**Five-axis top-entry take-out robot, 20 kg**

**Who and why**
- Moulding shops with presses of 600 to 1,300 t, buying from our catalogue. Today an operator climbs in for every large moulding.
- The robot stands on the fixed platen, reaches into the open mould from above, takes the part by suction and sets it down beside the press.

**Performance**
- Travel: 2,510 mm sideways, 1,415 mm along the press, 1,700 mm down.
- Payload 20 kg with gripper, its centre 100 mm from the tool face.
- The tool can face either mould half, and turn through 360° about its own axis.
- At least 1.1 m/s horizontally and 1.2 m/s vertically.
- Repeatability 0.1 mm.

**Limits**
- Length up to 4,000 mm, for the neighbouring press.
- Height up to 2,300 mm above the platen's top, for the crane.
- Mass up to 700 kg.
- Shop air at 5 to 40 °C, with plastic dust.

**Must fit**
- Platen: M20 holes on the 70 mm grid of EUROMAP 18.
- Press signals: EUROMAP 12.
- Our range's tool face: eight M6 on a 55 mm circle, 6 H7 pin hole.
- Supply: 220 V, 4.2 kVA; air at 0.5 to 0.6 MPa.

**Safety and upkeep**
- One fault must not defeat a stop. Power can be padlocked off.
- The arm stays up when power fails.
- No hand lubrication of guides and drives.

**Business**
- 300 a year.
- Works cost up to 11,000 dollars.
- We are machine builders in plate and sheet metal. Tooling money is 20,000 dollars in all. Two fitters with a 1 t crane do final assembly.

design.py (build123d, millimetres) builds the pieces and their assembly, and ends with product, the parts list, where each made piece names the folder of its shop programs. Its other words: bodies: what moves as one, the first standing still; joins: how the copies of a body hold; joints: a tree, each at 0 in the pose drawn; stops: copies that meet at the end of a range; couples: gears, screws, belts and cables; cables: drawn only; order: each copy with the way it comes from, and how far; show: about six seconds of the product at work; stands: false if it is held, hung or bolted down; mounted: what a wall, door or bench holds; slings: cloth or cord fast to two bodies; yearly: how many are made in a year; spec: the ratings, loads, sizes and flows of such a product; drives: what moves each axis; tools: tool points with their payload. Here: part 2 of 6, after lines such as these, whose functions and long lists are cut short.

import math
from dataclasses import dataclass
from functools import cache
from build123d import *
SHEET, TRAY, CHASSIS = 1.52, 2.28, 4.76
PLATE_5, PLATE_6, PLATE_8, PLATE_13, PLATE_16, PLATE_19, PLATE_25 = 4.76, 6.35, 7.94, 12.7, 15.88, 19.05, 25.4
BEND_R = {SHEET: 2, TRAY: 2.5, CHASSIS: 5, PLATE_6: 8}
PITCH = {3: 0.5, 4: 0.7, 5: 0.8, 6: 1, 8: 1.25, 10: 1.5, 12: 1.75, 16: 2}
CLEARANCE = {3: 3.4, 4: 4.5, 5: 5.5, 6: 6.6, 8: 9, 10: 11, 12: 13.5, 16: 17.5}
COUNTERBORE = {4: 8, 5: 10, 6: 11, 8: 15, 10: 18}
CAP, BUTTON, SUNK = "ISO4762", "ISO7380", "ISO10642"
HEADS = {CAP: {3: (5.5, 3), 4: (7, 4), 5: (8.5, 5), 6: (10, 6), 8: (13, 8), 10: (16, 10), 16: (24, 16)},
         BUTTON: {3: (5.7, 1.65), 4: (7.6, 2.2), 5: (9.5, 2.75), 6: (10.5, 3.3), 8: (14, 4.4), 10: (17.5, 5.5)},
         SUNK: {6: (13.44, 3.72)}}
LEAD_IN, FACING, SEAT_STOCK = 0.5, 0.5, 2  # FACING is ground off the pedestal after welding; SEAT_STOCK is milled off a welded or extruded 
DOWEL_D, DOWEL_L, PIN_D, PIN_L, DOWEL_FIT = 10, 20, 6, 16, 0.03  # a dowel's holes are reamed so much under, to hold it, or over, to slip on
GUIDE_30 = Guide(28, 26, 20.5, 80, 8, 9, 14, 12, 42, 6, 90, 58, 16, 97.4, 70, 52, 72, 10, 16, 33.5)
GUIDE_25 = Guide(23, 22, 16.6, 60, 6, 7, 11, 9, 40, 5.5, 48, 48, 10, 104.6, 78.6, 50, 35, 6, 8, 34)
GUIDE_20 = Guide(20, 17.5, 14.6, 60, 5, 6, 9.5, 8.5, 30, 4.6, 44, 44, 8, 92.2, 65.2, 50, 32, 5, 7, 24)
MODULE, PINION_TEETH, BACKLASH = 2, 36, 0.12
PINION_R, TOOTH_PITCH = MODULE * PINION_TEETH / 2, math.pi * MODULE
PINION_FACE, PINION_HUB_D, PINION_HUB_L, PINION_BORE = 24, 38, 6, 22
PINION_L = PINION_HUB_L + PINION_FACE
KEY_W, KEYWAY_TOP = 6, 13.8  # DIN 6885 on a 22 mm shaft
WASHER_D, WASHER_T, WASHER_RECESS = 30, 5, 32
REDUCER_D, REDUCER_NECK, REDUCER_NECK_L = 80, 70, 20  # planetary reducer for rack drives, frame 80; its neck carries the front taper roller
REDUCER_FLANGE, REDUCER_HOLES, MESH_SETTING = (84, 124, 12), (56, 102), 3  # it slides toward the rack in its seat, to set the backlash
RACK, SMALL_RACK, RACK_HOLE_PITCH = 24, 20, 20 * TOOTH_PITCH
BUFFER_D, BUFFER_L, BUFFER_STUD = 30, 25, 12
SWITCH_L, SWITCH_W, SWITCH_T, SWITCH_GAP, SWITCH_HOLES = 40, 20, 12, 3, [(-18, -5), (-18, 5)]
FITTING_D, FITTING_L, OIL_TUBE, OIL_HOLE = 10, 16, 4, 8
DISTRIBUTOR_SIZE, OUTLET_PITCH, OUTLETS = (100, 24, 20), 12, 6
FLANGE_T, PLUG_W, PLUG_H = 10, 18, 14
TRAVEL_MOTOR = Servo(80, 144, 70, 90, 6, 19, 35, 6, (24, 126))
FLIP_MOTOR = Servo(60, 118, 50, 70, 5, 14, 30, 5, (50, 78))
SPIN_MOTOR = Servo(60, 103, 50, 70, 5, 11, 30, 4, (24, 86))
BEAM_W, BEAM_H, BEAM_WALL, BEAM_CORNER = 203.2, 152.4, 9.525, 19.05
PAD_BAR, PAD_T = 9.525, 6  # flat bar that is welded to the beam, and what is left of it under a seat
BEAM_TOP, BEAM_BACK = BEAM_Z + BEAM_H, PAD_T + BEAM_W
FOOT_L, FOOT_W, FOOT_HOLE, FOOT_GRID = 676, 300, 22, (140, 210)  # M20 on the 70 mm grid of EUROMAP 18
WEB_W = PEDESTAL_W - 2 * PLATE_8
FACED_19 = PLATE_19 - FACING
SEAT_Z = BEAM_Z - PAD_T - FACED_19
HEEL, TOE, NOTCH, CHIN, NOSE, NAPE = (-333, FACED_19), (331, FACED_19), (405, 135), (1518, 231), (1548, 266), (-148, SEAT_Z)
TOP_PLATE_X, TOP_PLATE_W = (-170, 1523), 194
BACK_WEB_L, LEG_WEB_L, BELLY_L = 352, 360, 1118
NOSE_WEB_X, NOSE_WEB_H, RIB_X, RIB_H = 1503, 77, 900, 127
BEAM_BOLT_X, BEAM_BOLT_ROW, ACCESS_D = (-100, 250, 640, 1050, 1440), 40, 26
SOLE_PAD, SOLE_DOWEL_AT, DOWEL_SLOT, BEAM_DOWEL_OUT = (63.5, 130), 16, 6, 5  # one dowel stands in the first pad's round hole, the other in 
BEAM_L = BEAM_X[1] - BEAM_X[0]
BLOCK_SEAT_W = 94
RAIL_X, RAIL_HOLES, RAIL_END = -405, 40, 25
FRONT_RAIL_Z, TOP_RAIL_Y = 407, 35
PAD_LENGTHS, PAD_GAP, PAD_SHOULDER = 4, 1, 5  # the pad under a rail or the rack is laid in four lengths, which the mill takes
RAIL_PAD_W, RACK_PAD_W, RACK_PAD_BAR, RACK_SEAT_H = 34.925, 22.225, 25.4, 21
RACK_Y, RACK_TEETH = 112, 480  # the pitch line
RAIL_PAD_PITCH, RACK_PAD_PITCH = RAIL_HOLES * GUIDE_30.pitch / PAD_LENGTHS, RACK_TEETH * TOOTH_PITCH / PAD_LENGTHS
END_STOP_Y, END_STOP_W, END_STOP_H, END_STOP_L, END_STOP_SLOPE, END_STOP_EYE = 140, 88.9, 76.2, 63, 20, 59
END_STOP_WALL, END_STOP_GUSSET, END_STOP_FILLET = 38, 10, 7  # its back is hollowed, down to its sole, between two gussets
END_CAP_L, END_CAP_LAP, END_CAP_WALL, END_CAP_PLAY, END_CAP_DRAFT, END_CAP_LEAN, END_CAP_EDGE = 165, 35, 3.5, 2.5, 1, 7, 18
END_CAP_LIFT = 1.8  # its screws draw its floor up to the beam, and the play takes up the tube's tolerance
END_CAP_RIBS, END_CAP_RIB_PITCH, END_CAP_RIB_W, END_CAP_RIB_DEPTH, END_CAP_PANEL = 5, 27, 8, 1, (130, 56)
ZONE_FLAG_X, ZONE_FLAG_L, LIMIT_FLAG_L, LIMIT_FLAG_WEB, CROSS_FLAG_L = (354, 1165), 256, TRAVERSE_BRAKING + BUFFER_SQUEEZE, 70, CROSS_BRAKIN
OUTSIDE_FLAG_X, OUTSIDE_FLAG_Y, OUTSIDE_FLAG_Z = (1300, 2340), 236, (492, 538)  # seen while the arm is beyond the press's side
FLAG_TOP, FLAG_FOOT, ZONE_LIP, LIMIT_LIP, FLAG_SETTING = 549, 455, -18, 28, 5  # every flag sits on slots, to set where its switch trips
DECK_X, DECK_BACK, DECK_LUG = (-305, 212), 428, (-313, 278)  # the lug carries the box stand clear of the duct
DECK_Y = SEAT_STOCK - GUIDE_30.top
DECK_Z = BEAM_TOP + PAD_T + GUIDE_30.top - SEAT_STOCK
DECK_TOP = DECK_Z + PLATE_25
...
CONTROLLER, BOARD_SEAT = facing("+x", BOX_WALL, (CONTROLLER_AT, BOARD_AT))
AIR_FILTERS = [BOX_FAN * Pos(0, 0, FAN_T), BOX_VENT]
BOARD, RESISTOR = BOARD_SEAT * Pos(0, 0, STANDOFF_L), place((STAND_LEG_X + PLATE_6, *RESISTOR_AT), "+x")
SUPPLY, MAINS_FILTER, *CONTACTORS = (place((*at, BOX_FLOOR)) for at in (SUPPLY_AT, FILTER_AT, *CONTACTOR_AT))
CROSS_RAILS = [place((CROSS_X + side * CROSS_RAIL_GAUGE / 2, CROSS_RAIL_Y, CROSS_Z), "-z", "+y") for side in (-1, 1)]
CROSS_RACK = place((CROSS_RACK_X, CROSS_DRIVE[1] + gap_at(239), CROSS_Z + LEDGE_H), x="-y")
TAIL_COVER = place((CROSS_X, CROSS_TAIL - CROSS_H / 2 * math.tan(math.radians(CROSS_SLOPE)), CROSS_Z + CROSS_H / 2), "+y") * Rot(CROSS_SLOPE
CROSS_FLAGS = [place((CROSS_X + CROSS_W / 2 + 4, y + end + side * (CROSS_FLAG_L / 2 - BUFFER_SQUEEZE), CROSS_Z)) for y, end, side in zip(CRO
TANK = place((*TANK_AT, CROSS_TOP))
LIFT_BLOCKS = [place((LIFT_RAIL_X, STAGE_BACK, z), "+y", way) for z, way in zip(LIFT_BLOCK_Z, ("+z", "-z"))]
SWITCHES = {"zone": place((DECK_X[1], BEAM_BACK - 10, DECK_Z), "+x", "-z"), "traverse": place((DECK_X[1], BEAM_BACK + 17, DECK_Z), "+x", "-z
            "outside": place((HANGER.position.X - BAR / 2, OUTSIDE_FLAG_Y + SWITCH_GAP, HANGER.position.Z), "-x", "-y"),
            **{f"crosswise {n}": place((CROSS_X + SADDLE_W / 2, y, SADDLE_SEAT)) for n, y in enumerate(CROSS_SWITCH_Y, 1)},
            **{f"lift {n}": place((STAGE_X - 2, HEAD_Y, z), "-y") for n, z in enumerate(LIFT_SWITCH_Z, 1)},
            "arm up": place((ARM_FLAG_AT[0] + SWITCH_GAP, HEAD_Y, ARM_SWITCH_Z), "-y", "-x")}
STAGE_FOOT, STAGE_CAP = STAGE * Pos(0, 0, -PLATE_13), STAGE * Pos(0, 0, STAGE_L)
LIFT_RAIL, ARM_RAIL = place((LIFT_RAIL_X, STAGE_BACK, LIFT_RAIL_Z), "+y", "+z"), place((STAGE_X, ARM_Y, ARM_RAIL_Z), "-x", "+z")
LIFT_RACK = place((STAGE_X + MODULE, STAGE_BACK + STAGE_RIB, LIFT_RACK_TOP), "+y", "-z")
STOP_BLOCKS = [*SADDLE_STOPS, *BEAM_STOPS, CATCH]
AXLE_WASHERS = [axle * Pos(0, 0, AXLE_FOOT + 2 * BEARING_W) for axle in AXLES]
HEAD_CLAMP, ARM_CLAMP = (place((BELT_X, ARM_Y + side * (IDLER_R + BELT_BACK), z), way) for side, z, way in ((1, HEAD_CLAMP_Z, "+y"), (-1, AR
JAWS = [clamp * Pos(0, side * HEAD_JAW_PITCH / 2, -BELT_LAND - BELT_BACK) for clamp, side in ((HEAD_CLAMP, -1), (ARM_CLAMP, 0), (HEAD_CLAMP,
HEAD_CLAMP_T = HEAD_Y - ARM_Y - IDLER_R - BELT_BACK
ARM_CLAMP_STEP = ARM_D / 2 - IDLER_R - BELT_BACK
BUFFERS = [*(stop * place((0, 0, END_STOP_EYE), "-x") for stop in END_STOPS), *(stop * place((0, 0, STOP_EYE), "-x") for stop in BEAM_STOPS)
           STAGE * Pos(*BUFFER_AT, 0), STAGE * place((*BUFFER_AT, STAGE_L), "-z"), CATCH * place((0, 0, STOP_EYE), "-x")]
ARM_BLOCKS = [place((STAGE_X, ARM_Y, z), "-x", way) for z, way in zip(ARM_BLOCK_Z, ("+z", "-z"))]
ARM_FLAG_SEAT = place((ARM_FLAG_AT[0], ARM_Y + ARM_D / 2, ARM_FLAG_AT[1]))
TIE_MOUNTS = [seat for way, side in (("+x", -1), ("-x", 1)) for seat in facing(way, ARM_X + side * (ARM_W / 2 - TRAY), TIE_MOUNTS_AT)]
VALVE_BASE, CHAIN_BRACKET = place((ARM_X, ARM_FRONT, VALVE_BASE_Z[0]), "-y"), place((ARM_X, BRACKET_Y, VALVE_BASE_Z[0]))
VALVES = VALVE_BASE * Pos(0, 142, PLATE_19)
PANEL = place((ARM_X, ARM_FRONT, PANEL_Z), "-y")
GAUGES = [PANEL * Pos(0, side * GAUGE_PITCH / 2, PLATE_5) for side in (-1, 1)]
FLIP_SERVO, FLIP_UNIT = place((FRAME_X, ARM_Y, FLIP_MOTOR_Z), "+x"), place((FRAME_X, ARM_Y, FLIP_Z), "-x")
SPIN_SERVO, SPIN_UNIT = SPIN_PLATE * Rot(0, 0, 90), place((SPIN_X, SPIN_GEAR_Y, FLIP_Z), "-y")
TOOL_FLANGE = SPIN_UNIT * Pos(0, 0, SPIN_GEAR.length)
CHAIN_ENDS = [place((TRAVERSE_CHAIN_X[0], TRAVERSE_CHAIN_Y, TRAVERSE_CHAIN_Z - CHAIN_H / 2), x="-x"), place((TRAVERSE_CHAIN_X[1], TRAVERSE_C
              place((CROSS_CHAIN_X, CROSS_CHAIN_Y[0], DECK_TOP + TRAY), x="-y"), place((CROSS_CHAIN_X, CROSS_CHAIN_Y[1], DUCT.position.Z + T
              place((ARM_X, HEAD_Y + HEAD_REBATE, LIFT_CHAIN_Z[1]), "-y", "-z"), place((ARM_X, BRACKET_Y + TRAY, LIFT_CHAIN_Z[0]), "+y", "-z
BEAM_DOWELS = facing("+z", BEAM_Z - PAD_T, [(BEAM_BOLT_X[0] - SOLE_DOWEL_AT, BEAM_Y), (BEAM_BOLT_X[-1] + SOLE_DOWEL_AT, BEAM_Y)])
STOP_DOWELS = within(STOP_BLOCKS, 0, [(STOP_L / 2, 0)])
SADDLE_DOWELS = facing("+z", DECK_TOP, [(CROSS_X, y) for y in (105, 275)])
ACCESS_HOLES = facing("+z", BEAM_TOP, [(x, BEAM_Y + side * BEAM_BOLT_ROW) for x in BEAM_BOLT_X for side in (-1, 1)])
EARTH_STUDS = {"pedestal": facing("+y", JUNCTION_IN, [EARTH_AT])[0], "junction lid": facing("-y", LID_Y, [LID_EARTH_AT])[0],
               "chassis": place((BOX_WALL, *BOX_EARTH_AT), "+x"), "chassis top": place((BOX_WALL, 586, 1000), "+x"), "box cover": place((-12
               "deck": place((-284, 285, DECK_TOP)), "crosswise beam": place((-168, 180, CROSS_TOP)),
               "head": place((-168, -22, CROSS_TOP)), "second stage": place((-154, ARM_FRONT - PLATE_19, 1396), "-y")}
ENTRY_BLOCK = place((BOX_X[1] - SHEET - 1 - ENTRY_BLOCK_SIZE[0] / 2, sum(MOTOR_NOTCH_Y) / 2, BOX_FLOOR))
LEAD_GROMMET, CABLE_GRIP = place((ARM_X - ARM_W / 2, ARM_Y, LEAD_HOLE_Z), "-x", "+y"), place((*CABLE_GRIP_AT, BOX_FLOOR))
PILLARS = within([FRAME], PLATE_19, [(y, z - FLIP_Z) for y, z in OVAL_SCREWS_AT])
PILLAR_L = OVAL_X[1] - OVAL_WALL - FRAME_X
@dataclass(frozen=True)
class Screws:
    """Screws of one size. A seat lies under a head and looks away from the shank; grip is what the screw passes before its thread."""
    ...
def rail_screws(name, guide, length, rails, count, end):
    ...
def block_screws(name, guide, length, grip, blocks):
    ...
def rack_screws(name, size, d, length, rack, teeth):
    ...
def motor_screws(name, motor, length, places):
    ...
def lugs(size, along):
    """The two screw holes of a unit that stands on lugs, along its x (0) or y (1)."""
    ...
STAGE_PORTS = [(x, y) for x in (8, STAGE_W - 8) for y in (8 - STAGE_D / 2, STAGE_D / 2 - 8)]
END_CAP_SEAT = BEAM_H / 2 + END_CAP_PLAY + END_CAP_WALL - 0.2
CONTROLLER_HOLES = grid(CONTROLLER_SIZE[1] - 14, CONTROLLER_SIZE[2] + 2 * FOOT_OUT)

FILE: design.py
TANK_HOLES = [(x, y - TANK_AT[1]) for x in (82, 100) for y in TANK_FEET_Y]
BOX_TAB_X, BOX_TAB_Z = (-150, -75), BOX_Z[0] + 19
CHAIN_END_SEATS = [(CHAIN_END_L / 2, side * CHAIN_END_HOLES / 2) for side in (-1, 1)]

BEAM_BOLTS = Screws("Beam bolt", CAP, 16, 35, BEAM_WALL + PAD_T, [hole * Pos(0, 0, BEAM_WALL - BEAM_H) for hole in ACCESS_HOLES])
TRAVERSE_RAIL_SCREWS = rail_screws("Traverse rail screw", GUIDE_30, 30, TRAVERSE_RAILS, RAIL_HOLES, RAIL_END)
TRAVERSE_RACK_SCREWS = rack_screws("Traverse rack screw", RACK, 6, 25, TRAVERSE_RACK, RACK_TEETH)
END_STOP_SCREWS = Screws("End stop screw", CAP, 8, 55, 45, within(END_STOPS, 45, grid(17, 56, (19, 0))))
END_CAP_SCREWS = Screws("End cap screw", BUTTON, 5, 12, END_CAP_SEAT - BEAM_H / 2 - END_CAP_LIFT, [cap * seat for cap in END_CAPS for seat in facing("-y", -END_CAP_SEAT, [(x, 18) for x in (-65, 0, 65)])])  # from below
ZONE_FLAG_SCREWS = Screws("Zone flag screw", BUTTON, 5, 10, TRAY, [flag * seat for flag in ZONE_FLAGS for seat in facing("+y", TRAY, [(-100, 15), (100, 15)])])
LIMIT_FLAG_SCREWS = Screws("Limit flag screw", BUTTON, 5, 10, TRAY, [flag * seat for flag in LIMIT_FLAGS for seat in facing("+y", TRAY, [((LIMIT_FLAG_WEB - LIMIT_FLAG_L) / 2 + x, 15) for x in (-20, 20)])])
OUTSIDE_FLAG_SCREWS = Screws("Outside flag screw", BUTTON, 5, 10, TRAY, [OUTSIDE_FLAG * seat for seat in facing("+y", TRAY, [(x, 15) for x in (-480, 0, 480)])])
TRAVERSE_TRAY_SCREWS = Screws("Traverse tray screw", BUTTON, 6, 12, TRAY, facing("+y", BEAM_BACK + TRAY, [(TRAVERSE_TRAY_X[0] + 40 + 340 * k, 395) for k in range(5)]))
LID_SCREWS = Screws("Junction lid screw", BUTTON, 5, 10, SHEET, within(LID_PILLARS, LID_PILLAR_L + SHEET, [(0, 0)]))
PRESS_SOCKET_SCREWS = Screws("Press socket screw", CAP, 4, 10, FOOT_T, within([SOCKETS["press"]], FOOT_T, grid(*PRESS_SOCKET_HOLES)))
SOCKET_NUTS = [seat * Pos(0, 0, -FOOT_T - SHEET) * Rot(180, 0, 0) for seat in PRESS_SOCKET_SCREWS.seats]
MAIN_SWITCH_SCREWS = Screws("Main switch screw", BUTTON, 4, 10, FOOT_T, within([MAIN_SWITCH], FOOT_T, grid(MAIN_SWITCH_HOLES, MAIN_SWITCH_HOLES)))
MAIN_SWITCH_NUTS = within(MAIN_SWITCH_SCREWS.seats, -FOOT_T - SHEET, [(0, 0)], flip=True)
SAFETY_RELAY_SCREWS = Screws("Safety relay screw", CAP, 4, 12, FOOT_T + SHEET, within([SAFETY_RELAY], FOOT_T, lugs(SAFETY_RELAY_SIZE, 0)))
PRESS_BOARD_SCREWS = Screws("Press board screw", BUTTON, 3, 6, BOARD_T, within([PRESS_BOARD], BOARD_T, PRESS_BOARD_HOLES))
AIR_UNIT_SCREWS = Screws("Air unit screw", BUTTON, 6, 10, FOOT_T, facing("+y", PEDESTAL_BACK + FOOT_T, [(AIR_UNIT_AT[0] + x, AIR_UNIT_AT[2] + 40) for x in (-36, 36)]))

TOP_BLOCK_SCREWS = block_screws("Top block screw", GUIDE_30, 25, PLATE_25 - SEAT_STOCK - 10.5, TOP_BLOCKS)
FRONT_BLOCK_SCREWS = block_screws("Front block screw", GUIDE_30, 20, PLATE_19 - SEAT_STOCK - 10.5, FRONT_BLOCKS)
REDUCER_SCREWS = Screws("Reducer screw", CAP, 8, 30, REDUCER_FLANGE[2], within(DRIVES, -REDUCER_FLANGE[2], grid(*REDUCER_HOLES), flip=True))
MOTOR_SCREWS = motor_screws("Motor screw", TRAVEL_MOTOR, 20, MOTORS)
PINION_SCREWS = Screws("Pinion screw", SUNK, 6, 16, WASHER_T, within(PINIONS, PINION_L, [(0, 0)]))
SADDLE_SCREWS = Screws("Saddle screw", CAP, 10, 25, PLATE_19 - SEAT_STOCK - 10.5, within([SADDLE], PLATE_19 - SEAT_STOCK - 10.5, [(x, y) for x in (-50, 50) for y in (105, 190, 275)]))
SADDLE_BOLTS = Screws("Saddle bolt", CAP, 10, 40, PLATE_25, facing("-z", DECK_Z, [(CROSS_X + side * CROSS_RAIL_GAUGE / 2, CROSS_BLOCK_Y[1]) for side in (-1, 1)]))  # under the blocks that the arm's overhang lifts
CROSS_BLOCK_SCREWS = block_screws("Crosswise block screw", GUIDE_25, 16, PLATE_19 - SEAT_STOCK - 8, CROSS_BLOCKS)
STOP_SCREWS = Screws("Stop screw", CAP, 8, 40, STOP_H - 8.5, within(STOP_BLOCKS, STOP_H - 8.5, grid(*STOP_HOLES, (STOP_L / 2, 0))))
POST_SCREWS = Screws("Post bolt", CAP, 10, 130, POST_H + PLATE_25 - 11, within([POST], POST_H + PLATE_25 - 11, grid(20, 56)))
HANGER_SCREWS = Screws("Hanger screw", CAP, 6, 25, PLATE_25 - 7, within([HANGER], BAR / 2 + PLATE_25 - 7, [(0, -34), (0, 34)]))
CROSS_TRAY_SCREWS = Screws("Crosswise tray screw", BUTTON, 6, 35, PLATE_25 + TRAY, facing("+z", DECK_TOP + TRAY, [(TRAY_BEAM_X, y) for y in (352, 412, TRAY_PROP_Y)]))
PUMP_PLATE_SCREWS = Screws("Pump plate screw", CAP, 6, 16, PLATE_5, facing("-z", DECK_Z - PLATE_5, grid(60, 30, (PUMP_AT[0], 400))))
PUMP_SCREWS = Screws("Pump screw", CAP, 6, 16, PLATE_5, within([PUMP_PLATE], 0, grid(40, 40), flip=True))
DISTRIBUTOR_SCREWS = Screws("Distributor screw", CAP, 4, 30, DISTRIBUTOR_SIZE[2], within(DISTRIBUTORS, DISTRIBUTOR_SIZE[2], [(-42, 0), (42, 0)]))
COVER_SCREWS = Screws("Cover screw", BUTTON, 5, 10, SHEET, [*facing("+x", DECK_X[1] + SHEET, [(y, DECK_Z + 15) for y in (18, 270, 410)]), *facing("-y", APRON_Y - SHEET, [(x, DECK_Z + 15) for x in (60, 160)])])
SWITCH_SCREWS = Screws("Switch screw", CAP, 3, 20, SWITCH_T, within(SWITCHES.values(), SWITCH_T, SWITCH_HOLES))
STAND_SCREWS = Screws("Stand screw", CAP, 8, 20, PLATE_6, facing("-x", DECK_LUG[0] - PLATE_6, [(y, DECK_Z + 14) for y in (302, 335, 382, 410)])
                      + facing("+x", STAND_LEG_X + PLATE_6, [(y, DECK_TOP + DECK_RIB_H / 2) for y in (515, 555, 595)]))
BOX_SCREWS = Screws("Box screw", BUTTON, 6, 12, CHASSIS, facing("+z", BOX_FLOOR, [(-158, 372), (-108, 372), (-108, 560), (-158, 560), (-158, 735)]))
BOX_COVER_SCREWS = Screws("Box cover screw", BUTTON, 4, 6, SHEET, [seat for way, y in zip(("-y", "+y"), BOX_Y) for seat in facing(way, y, [(x, BOX_TAB_Z) for x in BOX_TAB_X])])
CONTROLLER_SCREWS = Screws("Controller screw", CAP, 4, 8, FOOT_T, within([CONTROLLER], FOOT_T, CONTROLLER_HOLES))
UNIT_SCREWS = Screws("Unit screw", CAP, 4, 8, FOOT_T, [*within([SUPPLY], FOOT_T, lugs(SUPPLY_SIZE, 1)), *within(CONTACTORS, FOOT_T, lugs(CONTACTOR_SIZE, 1)),
                                                       *within([MAINS_FILTER], FOOT_T, lugs(FILTER_SIZE, 0)),
                                                       *within([CABLE_GRIP], FOOT_T, lugs(CABLE_GRIP_SIZE, 0)), *within([ENTRY_BLOCK], FOOT_T, lugs(ENTRY_BLOCK_SIZE, 1))])
RESISTOR_SCREWS = Screws("Resistor screw", CAP, 4, 10, FOOT_T, within([RESISTOR], FOOT_T, lugs(RESISTOR_SIZE, 0)))
FAN_SCREWS = Screws("Fan screw", CAP, 4, 40, FAN_T + AIR_FILTER_T, within(AIR_FILTERS[:1], AIR_FILTER_T, grid(FAN_HOLES, FAN_HOLES)))
VENT_SCREWS = Screws("Vent screw", CAP, 4, 16, AIR_FILTER_T, within(AIR_FILTERS[1:], AIR_FILTER_T, grid(FAN_HOLES, FAN_HOLES)))
BOARD_SCREWS = Screws("Board screw", BUTTON, 3, 6, BOARD_T, within([BOARD], BOARD_T, BOARD_HOLES))

CROSS_RAIL_SCREWS = rail_screws("Crosswise rail screw", GUIDE_25, 25, CROSS_RAILS, CROSS_RAIL_HOLES, CROSS_RAIL_END)
CROSS_RACK_SCREWS = rack_screws("Crosswise rack screw", RACK, 6, 25, CROSS_RACK, CROSS_RACK_TEETH)
TAIL_SCREWS = Screws("Tail screw", BUTTON, 5, 10, SHEET, within([TAIL_COVER], SHEET, grid(CROSS_W - CROSS_WALLS[0], 100)))
DUCT_SCREWS = Screws("Duct screw", BUTTON, 5, 10, TRAY, facing("-x", CROSS_X - CROSS_W / 2 - TRAY, [(DUCT_Y[0] + 28 + 260 * k, CROSS_TOP - 20) for k in range(5)]))
CROSS_FLAG_SCREWS = Screws("Crosswise flag screw", BUTTON, 4, 10, TRAY, within(CROSS_FLAGS, -TRAY, [(12.5, -25), (12.5, 25)], flip=True))
CHEEK_HOLES = [(HEAD_BACK + y, z) for y in (18, 86) for z in (670, 713, 756)]
CHEEK_SCREWS = Screws("Cheek screw", CAP, 8, 30, PLATE_16, [seat for way, side in (("-x", -1), ("+x", 1)) for seat in facing(way, CROSS_X + side * (CROSS_W / 2 + PLATE_16), CHEEK_HOLES)])
HEAD_SCREWS = Screws("Head screw", CAP, 8, 35, PLATE_25 - 9, facing("-y", HEAD_Y + 9, [(CROSS_X + side * (CROSS_W + PLATE_16) / 2, z) for side in (-1, 1) for z in (735, 780, 830, 885)]))
LIFT_BLOCK_SCREWS = block_screws("Lift block screw", GUIDE_25, 25, PLATE_25 - 7, LIFT_BLOCKS)
CYLINDER_BRACKET_SCREWS = Screws("Cylinder bracket screw", CAP, 6, 30, PLATE_25 - 7, facing("+y", HEAD_BACK - 7, [(CYLINDER_AT[0] + x, z + PLATE_13 / 2) for z in CYLINDER_BRACKET_Z for x in (-27, 27)]))
HEAD_JAW_SCREWS = Screws("Head jaw screw", CAP, 5, 40, 32, within(JAWS[::2], 32, grid(*JAW_SCREWS)))
HEAD_CLAMP_SCREWS = Screws("Head clamp screw", CAP, 6, 25, HEAD_CLAMP_FOOT, within([HEAD_CLAMP], HEAD_CLAMP_T - HEAD_CLAMP_FOOT, [(-34, y) for y in (-46, 0, 46)], flip=True))
TANK_SCREWS = Screws("Tank screw", BUTTON, 6, 10, 4, within([TANK], 4, TANK_HOLES))

LIFT_RAIL_SCREWS = rail_screws("Lift rail screw", GUIDE_25, 25, [LIFT_RAIL], LIFT_RAIL_HOLES, LIFT_RAIL_END)
ARM_RAIL_SCREWS = rail_screws("Arm rail screw", GUIDE_20, 20, [ARM_RAIL], ARM_RAIL_HOLES, ARM_RAIL_END)
LIFT_RACK_SCREWS = rack_screws("Lift rack screw", SMALL_RACK, 5, 25, LIFT_RACK, LIFT_RACK_TEETH)
STAGE_FOOT_SCREWS = Screws("Stage foot screw", CAP, 6, 20, PLATE_13 - 6.5, within([STAGE_FOOT], 6.5, STAGE_PORTS, flip=True))
STAGE_CAP_SCREWS = Screws("Stage cap screw", CAP, 6, 20, PLATE_16 - 6.5, within([STAGE_CAP], PLATE_16 - 6.5, STAGE_PORTS))
AXLE_SCREWS = Screws("Axle screw", BUTTON, 10, 55, AXLE_WASHER_T + 2 * BEARING_W + AXLE_FOOT + STAGE_RAIL_WALL, within(AXLE_WASHERS, AXLE_WASHER_T, [(0, 0)]))

JACK_SCREW = Screws("Jack screw", CAP, 8, 40, STAGE_Z[1] + PLATE_16 - 8.5 - IDLER_Z[1] - TENSION_BLOCK[2] / 2, within([STAGE_CAP], PLATE_16 - 8.5, [(STAGE_RAIL_WALL + JACK_AT, 0)]))

ARM_BLOCK_SCREWS = block_screws("Arm block screw", GUIDE_20, 25, BLOCK_PLATE_T + ARM_WALL, ARM_BLOCKS)
ARM_CLAMP_SCREWS = Screws("Arm clamp screw", BUTTON, 5, 20, ARM_CLAMP_STEP + ARM_CLAMP_T + BELT_LAND + BELT_BACK, within([ARM_CLAMP], ARM_CLAMP_STEP + ARM_CLAMP_T, grid(*JAW_SCREWS)))
CLAMP_FOOT_SCREWS = Screws("Clamp foot screw", BUTTON, 6, 12, ARM_CLAMP_T, within([ARM_CLAMP], ARM_CLAMP_STEP + ARM_CLAMP_T, [(-42, -20), (-42, 20)]))
VALVE_BASE_SCREWS = Screws("Valve base screw", CAP, 6, 20, PLATE_19 - 6.5, within([VALVE_BASE], PLATE_19 - 6.5, [(x, z) for x in (-20, 20) for z in (16, 92)]))
VALVE_SCREWS = Screws("Valve screw", CAP, 4, 12, FOOT_T, within([VALVES], FOOT_T, lugs((54, 60), 0)))
BRACKET_SCREWS = Screws("Bracket screw", BUTTON, 4, 10, TRAY, [seat for way, side in (("-x", -1), ("+x", 1)) for seat in facing(way, ARM_X + side * ARM_W / 2, [(ARM_FRONT - PLATE_19 / 2, z) for z in (1322, 1368, 1455)])])
PANEL_SCREWS = Screws("Panel screw", BUTTON, 4, 10, PLATE_5, within([PANEL], PLATE_5, [(0, -70), (0, 70)]))
ARM_FLAG_SCREWS = Screws("Arm flag screw", BUTTON, 4, 8, TRAY, [ARM_FLAG_SEAT * seat for seat in facing("+y", TRAY, [(-14, -15), (-14, 15)])])
TIE_MOUNT_SCREWS = Screws("Tie mount screw", BUTTON, 4, 6, TRAY, within(TIE_MOUNTS, -TRAY, [(0, 0)], flip=True))
GAUGE_SCREWS = Screws("Gauge screw", BUTTON, 3, 8, 4, within(GAUGES, 4, [(-23, 0), (23, 0)]))
CHAIN_END_SCREWS = Screws("Chain end screw", BUTTON, 5, 12, CHAIN_END_T, within(CHAIN_ENDS[:5], CHAIN_END_T, CHAIN_END_SEATS) + within(CHAIN_ENDS[5:], -TRAY, CHAIN_END_SEATS, flip=True))
CHAIN_END_NUTS = [seat * Pos(0, 0, -CHAIN_END_T - TRAY) * Rot(180, 0, 0) for n in (0, 3, 5) for seat in CHAIN_END_SCREWS.seats[2 * n:2 * n + 2]]  # where an end sits on sheet
PLUG_SCREWS = Screws("Plug screw", BUTTON, 8, 20, ARM_WALL + PLUG_PLAY, [seat for way, side in (("-x", -1), ("+x", 1)) for seat in facing(way, ARM_X + side * ARM_W / 2, [(ARM_Y + y, ARM_Z[0] + 28) for y in (-22, 22)])])
FRAME_SCREWS = Screws("Frame screw", CAP, 6, 25, PLATE_19 - 6.5, facing("+x", FRAME_X - 6.5, grid(40, 18, (ARM_Y, ARM_Z[0] - PLUG_BLOCK_H / 2))))
FLIP_MOTOR_SCREWS = motor_screws("Flip motor screw", FLIP_MOTOR, 16, [FLIP_SERVO])
MOTOR_PLATE_SCREWS = Screws("Motor plate screw", BUTTON, 5, 16, PLATE_6, within([FLIP_SERVO], PLATE_6, grid(*MOTOR_SLOTS)))
FLIP_GEAR_SCREWS = Screws("Flip gear screw", CAP, 5, 20, FLANGE_T, within([FLIP_UNIT], -FLANGE_T, ring(FLIP_GEAR.circle, FLIP_GEAR.screws, 22.5), flip=True))
YOKE_SCREWS = Screws("Yoke screw", CAP, 6, 16, PLATE_16 - 7, within([FLIP_UNIT], FLIP_GEAR.length + PLATE_16 - 7, ring(FLIP_GEAR.output_circle, FLIP_GEAR.output_screws)))
SPIN_PLATE_SCREWS = Screws("Spin plate screw", CAP, 6, 20, PLATE_16 - 7, facing("-y", SPIN_PLATE_Y - PLATE_16 + 7, [(FLIP_FACE - PLATE_16 / 2, FLIP_Z + z) for z in (-26, 26)]))
SPIN_MOTOR_SCREWS = motor_screws("Spin motor screw", SPIN_MOTOR, 20, [SPIN_SERVO])
SPIN_GEAR_SCREWS = Screws("Spin gear screw", CAP, 4, 20, FLANGE_T, within([SPIN_UNIT], 0, ring(SPIN_GEAR.circle, SPIN_GEAR.screws, 30)))
FLANGE_SCREWS = Screws("Flange screw", CAP, 5, 12, FLANGE_L - FLANGE_RECESS[1] - 6, within([TOOL_FLANGE], FLANGE_L - FLANGE_RECESS[1] - 6, ring(SPIN_GEAR.output_circle, SPIN_GEAR.output_screws)))
HOOD_SCREWS = Screws("Hood screw", BUTTON, 4, 10, SHEET, [seat for way, side in (("-y", -1), ("+y", 1)) for seat in facing(way, ARM_Y + side * (ARM_D / 2 + SHEET), [(ARM_X + x, ARM_Z[0] - 20) for x in (-32, 12)])])
OVAL_SCREWS = Screws("Oval cover screw", BUTTON, 4, 8, OVAL_WALL, within(PILLARS, PILLAR_L + OVAL_WALL, [(0, 0)]))
ALL_SCREWS = [value for value in list(globals().values()) if isinstance(value, Screws)]


# ================================================================ features
def bore(seats, own, d, start, end):
    """Holes of diameter d from `start` to `end` below each seat, in the piece that stands at `own`."""
    with Locations(*(own.inverse() * seat * Pos(0, 0, -start) for seat in seats)):
        Cylinder(d / 2, end - start, align=HIGH, mode=Mode.SUBTRACT)


def clearance(screws, own, sunk=False):
    """The screws' clearance holes, counterbored if the heads are sunk."""
    bore(screws.seats, own, CLEARANCE[screws.d], -0.5, screws.grip)
    if sunk:
        bore(screws.seats, own, COUNTERBORE[screws.d], -35, 0)


def thread(seats, own, d, start, depth):
    """Blind tapped holes; the drill goes three pitches deeper than the thread."""
    bore(seats, own, d, start, start + depth)
    bore(seats, own, round(d - PITCH[d] + 0.01, 1), start, start + depth + 3 * PITCH[d])


def tapped(screws, own, through=None):
    """The screws' tapped holes: blind, or through a wall of that thickness."""
    if through:
        bore(screws.seats, own, screws.d, screws.grip - 0.5, screws.grip + through + 0.5)
    else:
        thread(screws.seats, own, screws.d, screws.grip, math.ceil(screws.length - screws.grip + 1.5 * PITCH[screws.d]))


def pilot(seats, own, d, depth, below=False):
    """A bore that locates something, with its lead-in: above each seat, or below it."""
    with Locations(*(own.inverse() * seat * Rot(180 * below, 0, 0) for seat in seats)):
        Cylinder(d / 2, depth, align=LOW, mode=Mode.SUBTRACT)
        Cone(d / 2 + LEAD_IN, d / 2, LEAD_IN, align=LOW, mode=Mode.SUBTRACT)


def slots(screws, own, along):
    """The screws' clearance holes in a flag, drawn out along its x or y so that it can be set."""
    for seat in (own.inverse() * seat for seat in screws.seats):
        with BuildSketch(Plane(seat.position, x_dir=along, z_dir=seat.z_axis.direction)) as slot:
            SlotCenterToCenter(FLAG_SETTING, CLEARANCE[screws.d])
        yield slot.sketch


def chain_end_holes(own):
    bore(CHAIN_END_SCREWS.seats, own, CLEARANCE[5], 0, CHAIN_END_T + TRAY)


def earth_thread(name, own, through=None):
    """The M4 hole for an earth stud; its seat is masked from the paint."""
    if through:
        bore([EARTH_STUDS[name]], own, 4, 0, through)
    else:
        thread([EARTH_STUDS[name]], own, 4, 0, 8)


def reducer_seat(drive, own):
    """The slot in which a planetary reducer's neck slides toward the rack, with its lead-in, and the threads for its flange."""
    add(oblong(REDUCER_NECK + 0.1, MESH_SETTING, PLATE_25).moved(own.inverse() * drive), mode=Mode.SUBTRACT)
    tapped(REDUCER_SCREWS, own, PLATE_25)


def oblong(width, travel, depth):
    """What a slot with a lead-in takes out, from z = 0 up."""
    with BuildPart() as room:
        with BuildSketch():
            SlotCenterToCenter(travel, width)
        extrude(amount=depth)
        with BuildSketch():
            SlotCenterToCenter(travel, width + 2 * LEAD_IN)
        extrude(amount=LEAD_IN, taper=45)
    return room.part


def cut_away(xs, ys, zs):
    """Takes a block out of the piece: a milled seat, step or notch."""
    with Locations((xs[0], ys[0], zs[0])):
        Box(xs[1] - xs[0], ys[1] - ys[0], zs[1] - zs[0], align=CORNER, mode=Mode.SUBTRACT)


def outline(corners, plane=Plane.XY):
    """A polygon; a third number rounds that corner."""
    with BuildSketch(plane) as sketch:
        Polygon(*(c[:2] for c in corners), align=None)
        for x, y, radius in (c for c in corners if len(c) == 3):
            fillet(sketch.vertices().sort_by_distance((x, y, 0))[0], radius)
    return sketch.sketch


def rectangle(xs, ys, radius=0, plane=Plane.XY):
    return outline([(x, y, radius)[:3 if radius else 2] for x, y in ((xs[0], ys[0]), (xs[1], ys[0]), (xs[1], ys[1]), (xs[0], ys[1]))], plane)


def folded(corners, thickness, plane):
    """The section of a bent sheet that lies to the left of a line through the corners; a third number is a bend's own inside radius."""
    points = [Vector(*c[:2]) for c in corners]
    ways = [(b - a).normalized() for a, b in zip(points, points[1:])]
    lefts = [Vector(-way.Y, way.X) for way in ways]
    near, far = [corners[0]], [tuple(points[0] + lefts[0] * thickness)[:2]]
    for corner, point, before, after, way in zip(corners[1:-1], points[1:], lefts, lefts[1:], ways[1:]):
        inside = corner[2] if len(corner) == 3 else BEND_R[thickness]
        turns_left = before.dot(way) > 0
        near.append((*corner[:2], inside + thickness * turns_left))
        far.append((*tuple(point + (before + after) * (thickness / (1 + before.dot(after))))[:2], inside + thickness * (not turns_left)))
    return outline([*near, corners[-1], tuple(points[-1] + lefts[-1] * thickness)[:2], *far[::-1]], plane)


def turned(profile):
    """Half a section, as (radius, z), to revolve about z."""
    return outline(profile, Plane.XZ)


def oval(low, high, apart, plane=Plane.XY):
    """Two circles, the second `apart` along y, and their tangents."""
    lean = math.asin((low - high) / apart)
    c, s = math.cos(lean), math.sin(lean)
    with BuildSketch(plane) as sketch:
        with BuildLine():
            ThreePointArc((-low * c, low * s), (0, -low), (low * c, low * s))
            Line((low * c, low * s), (high * c, apart + high * s))
            ThreePointArc((high * c, apart + high * s), (0, apart + high), (-high * c, apart + high * s))
            Line((-high * c, apart + high * s), (-low * c, low * s))
        make_face()
    return sketch.sketch


X, Y, Z = (1, 0, 0), (0, 1, 0), (0, 0, 1)


# ================================================================ pedestal: a weldment, MAG fillet welds
def make_foot():
    with BuildPart() as foot:
        with BuildSketch():
            RectangleRounded(FOOT_L, FOOT_W, 6)
            with GridLocations(*FOOT_GRID, 5, 2):
                Circle(FOOT_HOLE / 2, mode=Mode.SUBTRACT)
            RectangleRounded(440, 100, 30, mode=Mode.SUBTRACT)  # vents the hollow
        extrude(amount=FACED_19)
    return foot.part


def make_front_cheek():
    with BuildPart() as cheek:
        extrude(outline([HEEL, TOE, (*NOTCH, 15), (*CHIN, 25), (*NOSE, 25), (NOSE[0], SEAT_Z), NAPE]), PLATE_8, Z)
    return cheek.part


def make_rear_cheek():
    with BuildPart() as cheek:
        add(make_front_cheek())
        tapped(SAFETY_RELAY_SCREWS, CHEEKS[1], PLATE_8)
        tapped(AIR_UNIT_SCREWS, CHEEKS[1], PLATE_8)
        for seats, d in ((LID_PILLARS, 5), ([EARTH_STUDS["pedestal"]], 4), (PRESS_STANDOFFS, 3)):
            bore(seats, CHEEKS[1], d, SHEET, SHEET + PLATE_8)
    return cheek.part


def web(length, vent=0):
    with BuildPart() as plate:
        with BuildSketch():
            with Locations((length / 2, 0)):
                Rectangle(length, WEB_W)
                if vent:
                    Circle(vent / 2, mode=Mode.SUBTRACT)
        extrude(amount=PLATE_6)
    return plate.part


def make_back_web():
    return web(BACK_WEB_L)


def make_leg_web():
    return web(LEG_WEB_L)


def make_belly():
    return web(BELLY_L)


def make_nose_web():
    return web(NOSE_WEB_H)


def make_rib():
    return web(RIB_H, vent=60)


def make_top_plate():
    with BuildPart() as plate:
        extrude(rectangle(TOP_PLATE_X, (-TOP_PLATE_W / 2, TOP_PLATE_W / 2), 5), FACED_19, Z)
        with BuildSketch():
            with Locations((110, 0), (385, 0), (770, 0), (1200, 0)):
                RectangleRounded(170, 100, 30)
        extrude(amount=FACED_19, mode=Mode.SUBTRACT)
        tapped(BEAM_BOLTS, TOP_PLATE, FACED_19)
        pilot(BEAM_DOWELS, TOP_PLATE, DOWEL_D - DOWEL_FIT, FACED_19, below=True)
    return plate.part


# ================================================================ traverse beam: a weldment, straightened to 1 mm and stress-relieved before its pads are milled in one setting
def make_traverse_beam():
    with BuildPart() as beam:
        with BuildSketch(Plane.YZ):
            RectangleRounded(BEAM_W, BEAM_H, BEAM_CORNER)
            RectangleRounded(BEAM_W - 2 * BEAM_WALL, BEAM_H - 2 * BEAM_WALL, BEAM_CORNER - BEAM_WALL, mode=Mode.SUBTRACT)
        extrude(amount=BEAM_L)
        tapped(TRAVERSE_RAIL_SCREWS, BEAM, PAD_T + BEAM_WALL)
        for screws in (END_STOP_SCREWS, END_CAP_SCREWS, ZONE_FLAG_SCREWS, LIMIT_FLAG_SCREWS, OUTSIDE_FLAG_SCREWS, TRAVERSE_TRAY_SCREWS):
            tapped(screws, BEAM, BEAM_WALL)
        clearance(BEAM_BOLTS, BEAM)
        bore(ACCESS_HOLES, BEAM, ACCESS_D, 0, BEAM_WALL)
        bore(facing("+z", BEAM_TOP, [TRAVERSE_LOCK_AT]), BEAM, 10, 0, BEAM_WALL)
    return beam.part


def pad(length, width, bar, seat):
    """A bar with a seat on the +y side of its shoulder, whose face is y = 0."""
    with BuildPart() as strip:
        extrude(rectangle((PAD_GAP / 2, length - PAD_GAP / 2), (-PAD_SHOULDER, width - PAD_SHOULDER)), bar, Z)
        cut_away((0, length), (0, width), (seat, bar))
    return strip.part


def make_rail_pad():
    with BuildPart() as strip:
        add(pad(RAIL_PAD_PITCH, RAIL_PAD_W, PAD_BAR, PAD_T))
        tapped(TRAVERSE_RAIL_SCREWS, RAIL_PADS[0], PAD_T)
    return strip.part


def make_rack_pad():
    with BuildPart() as strip:
        add(pad(RACK_PAD_PITCH, RACK_PAD_W, RACK_PAD_BAR, RACK_SEAT_H))
        tapped(TRAVERSE_RACK_SCREWS, RACK_PADS[0])
    return strip.part


def make_sole_pad():
    with BuildPart() as sole:
        Box(*SOLE_PAD, PAD_T, align=LOW)
        clearance(BEAM_BOLTS, SOLE_PADS[0])
        pilot(BEAM_DOWELS[:1], SOLE_PADS[0], DOWEL_D + DOWEL_FIT, PAD_T)
        add(oblong(DOWEL_D + DOWEL_FIT, DOWEL_SLOT, PAD_T).moved(SOLE_PADS[-1].inverse() * BEAM_DOWELS[1]), mode=Mode.SUBTRACT)
    return sole.part


def make_end_stop():
    with BuildPart() as stop:
        top = END_STOP_L - END_STOP_H * math.tan(math.radians(END_STOP_SLOPE))
        extrude(outline([(0, 0), (END_STOP_L, 0), (top, END_STOP_H), (0, END_STOP_H)], Plane.XZ), END_STOP_W / 2, both=True)
        half = END_STOP_W / 2 - END_STOP_GUSSET
        extrude(rectangle((-half, half), (END_STOP_GUSSET, END_STOP_H), END_STOP_FILLET, Plane.YZ.offset(END_STOP_WALL)), END_STOP_L, X, mode=Mode.SUBTRACT)
        clearance(END_STOP_SCREWS, END_STOPS[1], sunk=True)
        thread(BUFFERS[1:2], END_STOPS[1], 8, 0, BUFFER_STUD + 2)
    return stop.part


@cache
def end_cap_body(inset):
    """The cap's outside, or the room in it. z runs from the rim to the end face, which leans in toward the floor."""
    grown = END_CAP_PLAY + END_CAP_WALL - inset
    with BuildPart() as body:
        with BuildSketch():
            RectangleRounded(BEAM_W + 2 * grown, BEAM_H + 2 * grown, BEAM_CORNER + grown)
        extrude(amount=END_CAP_L + 10, taper=END_CAP_DRAFT)
        split(bisect_by=end_cap_face().offset(-inset), keep=Keep.BOTTOM)
        fillet(body.faces().sort_by(Axis.Z)[-1].edges(), END_CAP_EDGE - inset)
    return body.part


def end_cap_face():
    lean = math.radians(END_CAP_LEAN)
    return Plane((0, 0, END_CAP_L - BEAM_H / 2 * math.tan(lean)), x_dir=X, z_dir=(0, -math.sin(lean), math.cos(lean)))


@cache
def end_cap_outside():
    with BuildPart() as cap:
        add(end_cap_body(0))
        with BuildSketch(end_cap_face().offset(1)):
            RectangleRounded(*END_CAP_PANEL, 6)  # the name panel
            with GridLocations(END_CAP_RIB_PITCH, 102, END_CAP_RIBS, 2):
                SlotOverall(36, END_CAP_RIB_W, rotation=90)
        extrude(amount=-1 - END_CAP_RIB_DEPTH, taper=20, mode=Mode.SUBTRACT)
    return cap.part


def make_end_cap():
    with BuildPart() as cap:
        add(end_cap_outside())
        add(end_cap_body(END_CAP_WALL), mode=Mode.SUBTRACT)
        bore(END_CAP_SCREWS.seats, END_CAPS[1], CLEARANCE[5], -1, END_CAP_WALL + 1)
    return cap.part


def flag(length, lip, screws, own):
    """A strip on the beam's back, with a lip that the switches pass over."""
    top = FLAG_TOP - FLAG_FOOT
    line = [(TRAY, 0), (TRAY, top), (lip, top)] if lip < 0 else [(TRAY, 0), (TRAY, top - TRAY), (lip, top - TRAY)]
    with BuildPart() as strip:
        extrude(folded(line, TRAY, Plane.YZ), length / 2, both=True)
        for slot in slots(screws, own, X):
            extrude(slot, -TRAY, mode=Mode.SUBTRACT)
    return strip.part


def make_zone_flag():
    return flag(ZONE_FLAG_L, ZONE_LIP, ZONE_FLAG_SCREWS, ZONE_FLAGS[0])


def make_limit_flag():
    with BuildPart() as strip:
        add(flag(LIMIT_FLAG_L, LIMIT_LIP, LIMIT_FLAG_SCREWS, LIMIT_FLAGS[0]))
        cut_away((LIMIT_FLAG_WEB - LIMIT_FLAG_L / 2, LIMIT_FLAG_L / 2), (0, 2 * TRAY + BEND_R[TRAY]), (0, FLAG_TOP - FLAG_FOOT))  # its lip runs on behind the first zone flag
    return strip.part


def make_outside_flag():
    out, (step, top) = OUTSIDE_FLAG_Y - BEAM_BACK, (z - FLAG_FOOT for z in OUTSIDE_FLAG_Z)
    with BuildPart() as strip:
        extrude(folded([(TRAY, 0), (TRAY, step), (out, step), (out, top)], TRAY, Plane.YZ), (OUTSIDE_FLAG_X[1] - OUTSIDE_FLAG_X[0]) / 2, both=True)
        for slot in slots(OUTSIDE_FLAG_SCREWS, OUTSIDE_FLAG, X):
            extrude(slot, -TRAY, mode=Mode.SUBTRACT)
    return strip.part


def make_traverse_tray():
    width = TRAVERSE_CHAIN_Y + CHAIN_W / 2 + 6 - BEAM_BACK
    with BuildPart() as tray:
        extrude(folded([(0, 80), (0, 0), (width, 0), (width, 36)], TRAY, Plane.YZ), TRAVERSE_TRAY_X[1] - TRAVERSE_TRAY_X[0], X)
        clearance(TRAVERSE_TRAY_SCREWS, TRAVERSE_TRAY)
        chain_end_holes(TRAVERSE_TRAY)
    return tray.part


def make_junction_box():
    """A channel with its back on the pedestal; its two ends are welded in all round."""
    length, depth, height = JUNCTION_SIZE
    with BuildPart() as box:
        extrude(folded([(-height / 2, depth), (-height / 2, 0), (height / 2, 0), (height / 2, depth)], SHEET, Plane.YZ), length / 2 - SHEET, both=True)
        for seats, d in ((LID_PILLARS, 5), ([EARTH_STUDS["pedestal"]], 4), (PRESS_STANDOFFS, 3)):
            bore(seats, JUNCTION, CLEARANCE[d], 0, SHEET)
        clearance(SAFETY_RELAY_SCREWS, JUNCTION)
        bore(PRESS_SOCKET_SCREWS.seats + MAIN_SWITCH_SCREWS.seats, JUNCTION, CLEARANCE[4], FOOT_T, FOOT_T + SHEET)
        for name, d in (("mains", SOCKET_THREAD), ("pendant", GLAND_THREAD), ("fence", GLAND_THREAD)):
            bore([SOCKETS[name]], JUNCTION, d + 0.5, 0, SHEET)
        with BuildSketch(Plane(JUNCTION.inverse() * SOCKETS["press"])):
            RectangleRounded(*PRESS_SOCKET_WAY, 4)
        extrude(amount=-SHEET, mode=Mode.SUBTRACT)
        with BuildSketch(Plane(JUNCTION.inverse() * MAIN_SWITCH)):
            RectangleRounded(MAIN_SWITCH_W + 0.6, MAIN_SWITCH_W + 0.6, 4)
        extrude(amount=-SHEET, mode=Mode.SUBTRACT)
    return box.part


def make_junction_end():
    _, depth, height = JUNCTION_SIZE
    corner = BEND_R[SHEET] + SHEET
    with BuildPart() as end:
        extrude(outline([(0, -height / 2, corner), (depth, -height / 2), (depth, height / 2), (0, height / 2, corner)]), SHEET, Z)
    return end.part


def make_gland_end():
    with BuildPart() as end:
        add(make_junction_end())
        bore(GLANDS, JUNCTION_ENDS[1], GLAND_THREAD + 0.5, 0, SHEET)
    return end.part


def make_junction_lid():
    half = JUNCTION_SIZE[2] / 2 + GASKET_W / 2 + LID_PLAY + SHEET
    with BuildPart() as lid:
        extrude(folded([(half, -LID_LIP), (half, SHEET), (-half, SHEET), (-half, -LID_LIP)], SHEET, Plane.YZ), JUNCTION_SIZE[0] / 2 + GASKET_W / 2, both=True)
        clearance(LID_SCREWS, JUNCTION_LID)
        bore([STOP_BUTTON], JUNCTION_LID, BUTTON_THREAD + 0.5, 0, SHEET)
        bore([EARTH_STUDS["junction lid"]], JUNCTION_LID, CLEARANCE[4], 0, SHEET)
    return lid.part


def bare_board(length, width, holes):
    with BuildPart() as board:
        with BuildSketch():
            Rectangle(length, width)
            with Locations(*holes):
                Circle(1.6, mode=Mode.SUBTRACT)
        extrude(amount=BOARD_T)
    return board.part


def make_press_board():
    return bare_board(PRESS_BOARD_L, PRESS_BOARD_W, PRESS_BOARD_HOLES)

# ================================================================ carriage: deck, ribs and front plate are welded and stress-relieved before their seats are milled
def make_deck():
    (left, right), (lug, lug_y) = DECK_X, DECK_LUG
    oil_ways = [(x, OIL_WAY_Y) for x in (*OIL_WAY_X, *(outlet.position.X for outlet in OIL_OUTLETS[0][:3]))]
    with BuildPart() as deck:
        extrude(outline([(left, DECK_Y), (right, DECK_Y), (right, DECK_BACK), (lug, DECK_BACK), (lug, lug_y), (left, lug_y - 16, 25)]), PLATE_25, Z)
        extrude(rectangle(*DECK_WINDOW, 15), PLATE_25, Z, mode=Mode.SUBTRACT)
        cut_away(DECK_X, DECK_SEAT_Y, (0, SEAT_STOCK))
        reducer_seat(DRIVES[0], DECK)
        for screws in (TOP_BLOCK_SCREWS, HANGER_SCREWS):
            clearance(screws, DECK, sunk=True)
        for screws in (CROSS_TRAY_SCREWS, SADDLE_BOLTS):
            clearance(screws, DECK)
        for screws in (SADDLE_SCREWS, POST_SCREWS):
            tapped(screws, DECK, PLATE_25)
        for screws in (STAND_SCREWS, COVER_SCREWS, SWITCH_SCREWS, PUMP_PLATE_SCREWS, DISTRIBUTOR_SCREWS):
            tapped(screws, DECK)
        thread([seat * Pos(0, 0, -CHAIN_END_T - TRAY) for seat in CHAIN_END_SCREWS.seats[4:6]], DECK, 5, 0, 8)
        earth_thread("deck", DECK)
        pilot(SADDLE_DOWELS, DECK, DOWEL_D - DOWEL_FIT, PLATE_25, below=True)
        for points, d in (([RACK_OIL_AT], OIL_TUBE + 0.5), (oil_ways, OIL_HOLE), ([TRAVERSE_LOCK_AT, CROSS_LOCK_AT], CLEARANCE[10])):
            bore(facing("+z", DECK_TOP, points), DECK, d, 0, PLATE_25)
    return deck.part


def deck_rib(end):
    with BuildPart() as rib:
        nose = DECK_RIB_H * math.tan(math.radians(DECK_RIB_MITRE))
        extrude(outline([(0, 0), (end - DECK_Y, 0), (end - DECK_Y, DECK_RIB_H), (nose, DECK_RIB_H)], Plane.YZ), PLATE_13 / 2, both=True)
    return rib.part


def make_left_rib():
    with BuildPart() as rib:
        add(deck_rib(DECK_RIB_END[0]))
        bore(facing("+x", DECK_RIB_X[0] + PLATE_13 / 2, [(y, SADDLE_SEAT + SWITCH_T / 2) for y in (*CROSS_SWITCH_Y, *RIB_OIL_Y)]), DECK_RIBS[0], DECK_RIB_HOLE, 0, PLATE_13)
    return rib.part


def make_right_rib():
    with BuildPart() as rib:
        add(deck_rib(DECK_RIB_END[1]))
        tapped(STAND_SCREWS, DECK_RIBS[1], PLATE_13)
    return rib.part


def make_front_plate():
    with BuildPart() as plate:
        extrude(rectangle(APRON_X, (APRON_Z - FRONT_RAIL_Z, DECK_TOP - FRONT_RAIL_Z), 4), PLATE_19, Z)
        extrude(rectangle(APRON_X, (APRON_Z - FRONT_RAIL_Z, BLOCK_SEAT_W / 2)), SEAT_STOCK, Z, mode=Mode.SUBTRACT)  # the blocks' seat
        clearance(FRONT_BLOCK_SCREWS, APRON, sunk=True)
        tapped(COVER_SCREWS, APRON, PLATE_19)
    return plate.part


def make_saddle():
    with BuildPart() as saddle:
        extrude(rectangle((-SADDLE_W / 2, SADDLE_W / 2), (DECK_Y, DECK_BACK), 4), PLATE_19, Z)
        for xs in ((-SADDLE_W / 2, -SADDLE_LAND / 2), (SADDLE_LAND / 2, SADDLE_W / 2)):
            cut_away(xs, (DECK_Y, DECK_BACK), (PLATE_19 - SEAT_STOCK, PLATE_19))  # the blocks' seats; the land between them is their shoulder
        clearance(SADDLE_SCREWS, SADDLE, sunk=True)
        clearance(CROSS_BLOCK_SCREWS, SADDLE, sunk=True)
        tapped(STOP_SCREWS, SADDLE, PLATE_19)
        tapped(SADDLE_BOLTS, SADDLE, PLATE_19)
        tapped(SWITCH_SCREWS, SADDLE)
        pilot(SADDLE_DOWELS, SADDLE, DOWEL_D + DOWEL_FIT, PLATE_19)
        pilot(STOP_DOWELS[:2], SADDLE, DOWEL_D + DOWEL_FIT, PLATE_19, below=True)
        bore(facing("+z", SADDLE_TOP, [CROSS_LOCK_AT]), SADDLE, CLEARANCE[10], 0, PLATE_19)
    return saddle.part


def make_stop_block():
    with BuildPart() as stop:
        extrude(rectangle((0, STOP_L), (-STOP_W / 2, STOP_W / 2), 2), STOP_H, Z)
        clearance(STOP_SCREWS, BEAM_STOPS[0], sunk=True)
        pilot(STOP_DOWELS[2:3], BEAM_STOPS[0], DOWEL_D - DOWEL_FIT, DOWEL_L / 2 + 2)
        thread(BUFFERS[2:3], BEAM_STOPS[0], 8, 0, BUFFER_STUD + 2)
    return stop.part


def make_drive_plate():
    with BuildPart() as plate:
        extrude(rectangle(DRIVE_PLATE_X, DRIVE_PLATE_Y, 6), PLATE_25, Z)
        reducer_seat(DRIVES[1], DRIVE_PLATE)
        clearance(POST_SCREWS, DRIVE_PLATE, sunk=True)
        bore(facing("+z", DRIVE_PLATE_TOP, [CROSS_OIL_AT]), DRIVE_PLATE, OIL_TUBE + 0.5, 0, PLATE_25)
    return plate.part


def box_section(width, height, wall, plane):
    with BuildSketch(plane) as sketch:
        RectangleRounded(width, height, 1.5 * wall)
        RectangleRounded(width - 2 * wall, height - 2 * wall, wall / 2, mode=Mode.SUBTRACT)
    return sketch.sketch


def make_drive_post():
    with BuildPart() as post:
        extrude(box_section(POST_W, POST_L, POST_WALL, Plane.XY), POST_H, Z)
    return post.part


def involute_tooth(turn):
    """One tooth's corners and flanks, centred `turn` radians from x."""
    pressure = math.radians(20)
    base, root, tip = PINION_R * math.cos(pressure), PINION_R - 1.25 * MODULE, PINION_R + MODULE
    half = (TOOTH_PITCH / 2 - BACKLASH) / (2 * PINION_R) + math.tan(pressure) - pressure
    flank = [(r, half - math.tan(math.acos(base / r)) + math.acos(base / r)) for r in (base, (base + tip) / 2, tip)]
    return [[(r * math.cos(turn + side * a), r * math.sin(turn + side * a)) for r, a in [(root, half), *flank]] for side in (-1, 1)]


def make_pinion():
    teeth = [involute_tooth(2 * math.pi * k / PINION_TEETH) for k in range(PINION_TEETH)]
    with BuildPart() as pinion:
        with BuildSketch(Plane.XY.offset(PINION_HUB_L)):
            with BuildLine():
                for (rising, falling), (following, _) in zip(teeth, teeth[1:] + teeth[:1]):
                    for flank in (rising, falling):
                        Line(*flank[:2])
                        ThreePointArc(*flank[1:])
                    Line(rising[-1], falling[-1])
                    Line(falling[0], following[0])
            make_face()
        extrude(amount=PINION_FACE)
        Cylinder(PINION_HUB_D / 2, PINION_HUB_L, align=LOW)
        revolve(turned([(0, 0), (PINION_BORE / 2 + LEAD_IN, 0), (PINION_BORE / 2, LEAD_IN), (PINION_BORE / 2, PINION_L - WASHER_T),
                        (WASHER_RECESS / 2, PINION_L - WASHER_T), (WASHER_RECESS / 2, PINION_L), (0, PINION_L)]), Axis.Z, mode=Mode.SUBTRACT)
        Box(KEYWAY_TOP, KEY_W, PINION_L, align=(Align.MIN, Align.CENTER, Align.MIN), mode=Mode.SUBTRACT)
    return pinion.part


def make_end_washer():
    head, _ = HEADS[SUNK][6]
    hole = CLEARANCE[6] / 2
    with BuildPart() as washer:
        revolve(turned([(hole, 0), (WASHER_D / 2, 0), (WASHER_D / 2, WASHER_T - LEAD_IN), (WASHER_D / 2 - LEAD_IN, WASHER_T), (head / 2, WASHER_T), (hole, WASHER_T - head / 2 + hole)]), Axis.Z)
    return washer.part


def cover_line(out):
    """The carriage cover in plan, `out` beyond its inner face, from the corner of deck and front plate."""
    left, back = COVER_X - DECK_X[1], COVER_BACK - APRON_Y
    return [(left, -out), (out, -out, COVER_R), (out, back + out, COVER_R), (left, back + out)]


def make_carriage_cover():
    with BuildPart() as cover:
        extrude(folded(cover_line(SHEET), SHEET, Plane.XY), COVER_Z[1] - COVER_Z[0] - SHEET, Z)
        with Locations((-COVER_R - 8, -SHEET, 0)):
            Box(COVER_R + 12, COVER_R + 8, DECK_TOP + 2 - COVER_Z[0], align=CORNER, mode=Mode.SUBTRACT)  # the front plate passes here
        for y0, y1, top in ((TOP_RAIL_Y - 6, TOP_RAIL_Y + 6, DECK_TOP + 42), (END_STOP_Y - 20, BEAM_BACK - 23, DECK_TOP + 6), (BEAM_BACK - 23, BEAM_BACK + 30, DECK_Z + SWITCH_L + 3)):
            with Locations((0, y0 - APRON_Y, 0)):
                Box(SHEET, y1 - y0, top - COVER_Z[0], align=CORNER, mode=Mode.SUBTRACT)  # oil tube, buffer and switches
        with BuildSketch(Plane.YZ):
            with Locations(*((SWITCHES[name].position.Y - APRON_Y, DECK_Z + SWITCH_L - COVER_Z[0]) for name in ("zone", "traverse"))):
                SlotCenterToCenter(2 * (SWITCH_LEAD_Z - DECK_Z - SWITCH_L), 12, rotation=90)  # the cover comes off over the switches' leads
        extrude(amount=SHEET, mode=Mode.SUBTRACT)
        clearance(COVER_SCREWS, COVER)
    return cover.part


def make_cover_lid():
    with BuildPart() as lid:
        extrude(outline([(*c[:2], c[2] + SHEET) if len(c) == 3 else c for c in cover_line(SHEET)]), SHEET, Z)
        for (x, y), front, back in ((TRAVERSE_DRIVE, 45, 62), (CROSS_DRIVE, 45, 62)):
            extrude(rectangle((-300, x + 45 - DECK_X[1]), (y - front - APRON_Y, y + back - APRON_Y), 8), SHEET, Z, mode=Mode.SUBTRACT)
    return lid.part


def make_tray_beam():
    with BuildPart() as beam:
        extrude(box_section(BAR, BAR, BAR_WALL, Plane.XZ), TRAY_BEAM_Y[1] - TRAY_BEAM_Y[0], Y)
        tapped(CROSS_TRAY_SCREWS, TRAY_BEAM, BAR_WALL)
    return beam.part


def make_chain_hanger():
    with BuildPart() as hanger:
        extrude(box_section(BAR, BAR, BAR_WALL, Plane.XZ), CHAIN_W / 2 + 4, both=True)
        tapped(HANGER_SCREWS, HANGER, BAR_WALL)
        tapped(CHAIN_END_SCREWS, HANGER, BAR_WALL)
        tapped(SWITCH_SCREWS, HANGER, BAR_WALL)
    return hanger.part


def make_tray_prop():
    with BuildPart() as prop:
        Cylinder(PROP_D / 2, PLATE_25, align=LOW)
        chamfer(prop.edges().filter_by(GeomType.CIRCLE), LEAD_IN)
        Cylinder(CLEARANCE[6] / 2, PLATE_25, align=LOW, mode=Mode.SUBTRACT)
    return prop.part


def make_crosswise_tray():
    width = CROSS_TRAY_X[1] - CROSS_TRAY_X[0]
    with BuildPart() as tray:
        extrude(folded([(0, 34), (0, 0), (width, 0), (width, 34)], TRAY, Plane.XZ), CROSS_TRAY_Y[1] - CROSS_TRAY_Y[0], Y)
        clearance(CROSS_TRAY_SCREWS, CROSS_TRAY)
        chain_end_holes(CROSS_TRAY)
    return tray.part


def make_pump_plate():
    with BuildPart() as plate:
        extrude(rectangle((-PUMP_PLATE_W / 2, PUMP_PLATE_W / 2), [y - PUMP_AT[1] for y in PUMP_PLATE_Y], 8), PLATE_5, Z)
        clearance(PUMP_PLATE_SCREWS, PUMP_PLATE)
        clearance(PUMP_SCREWS, PUMP_PLATE)
    return plate.part
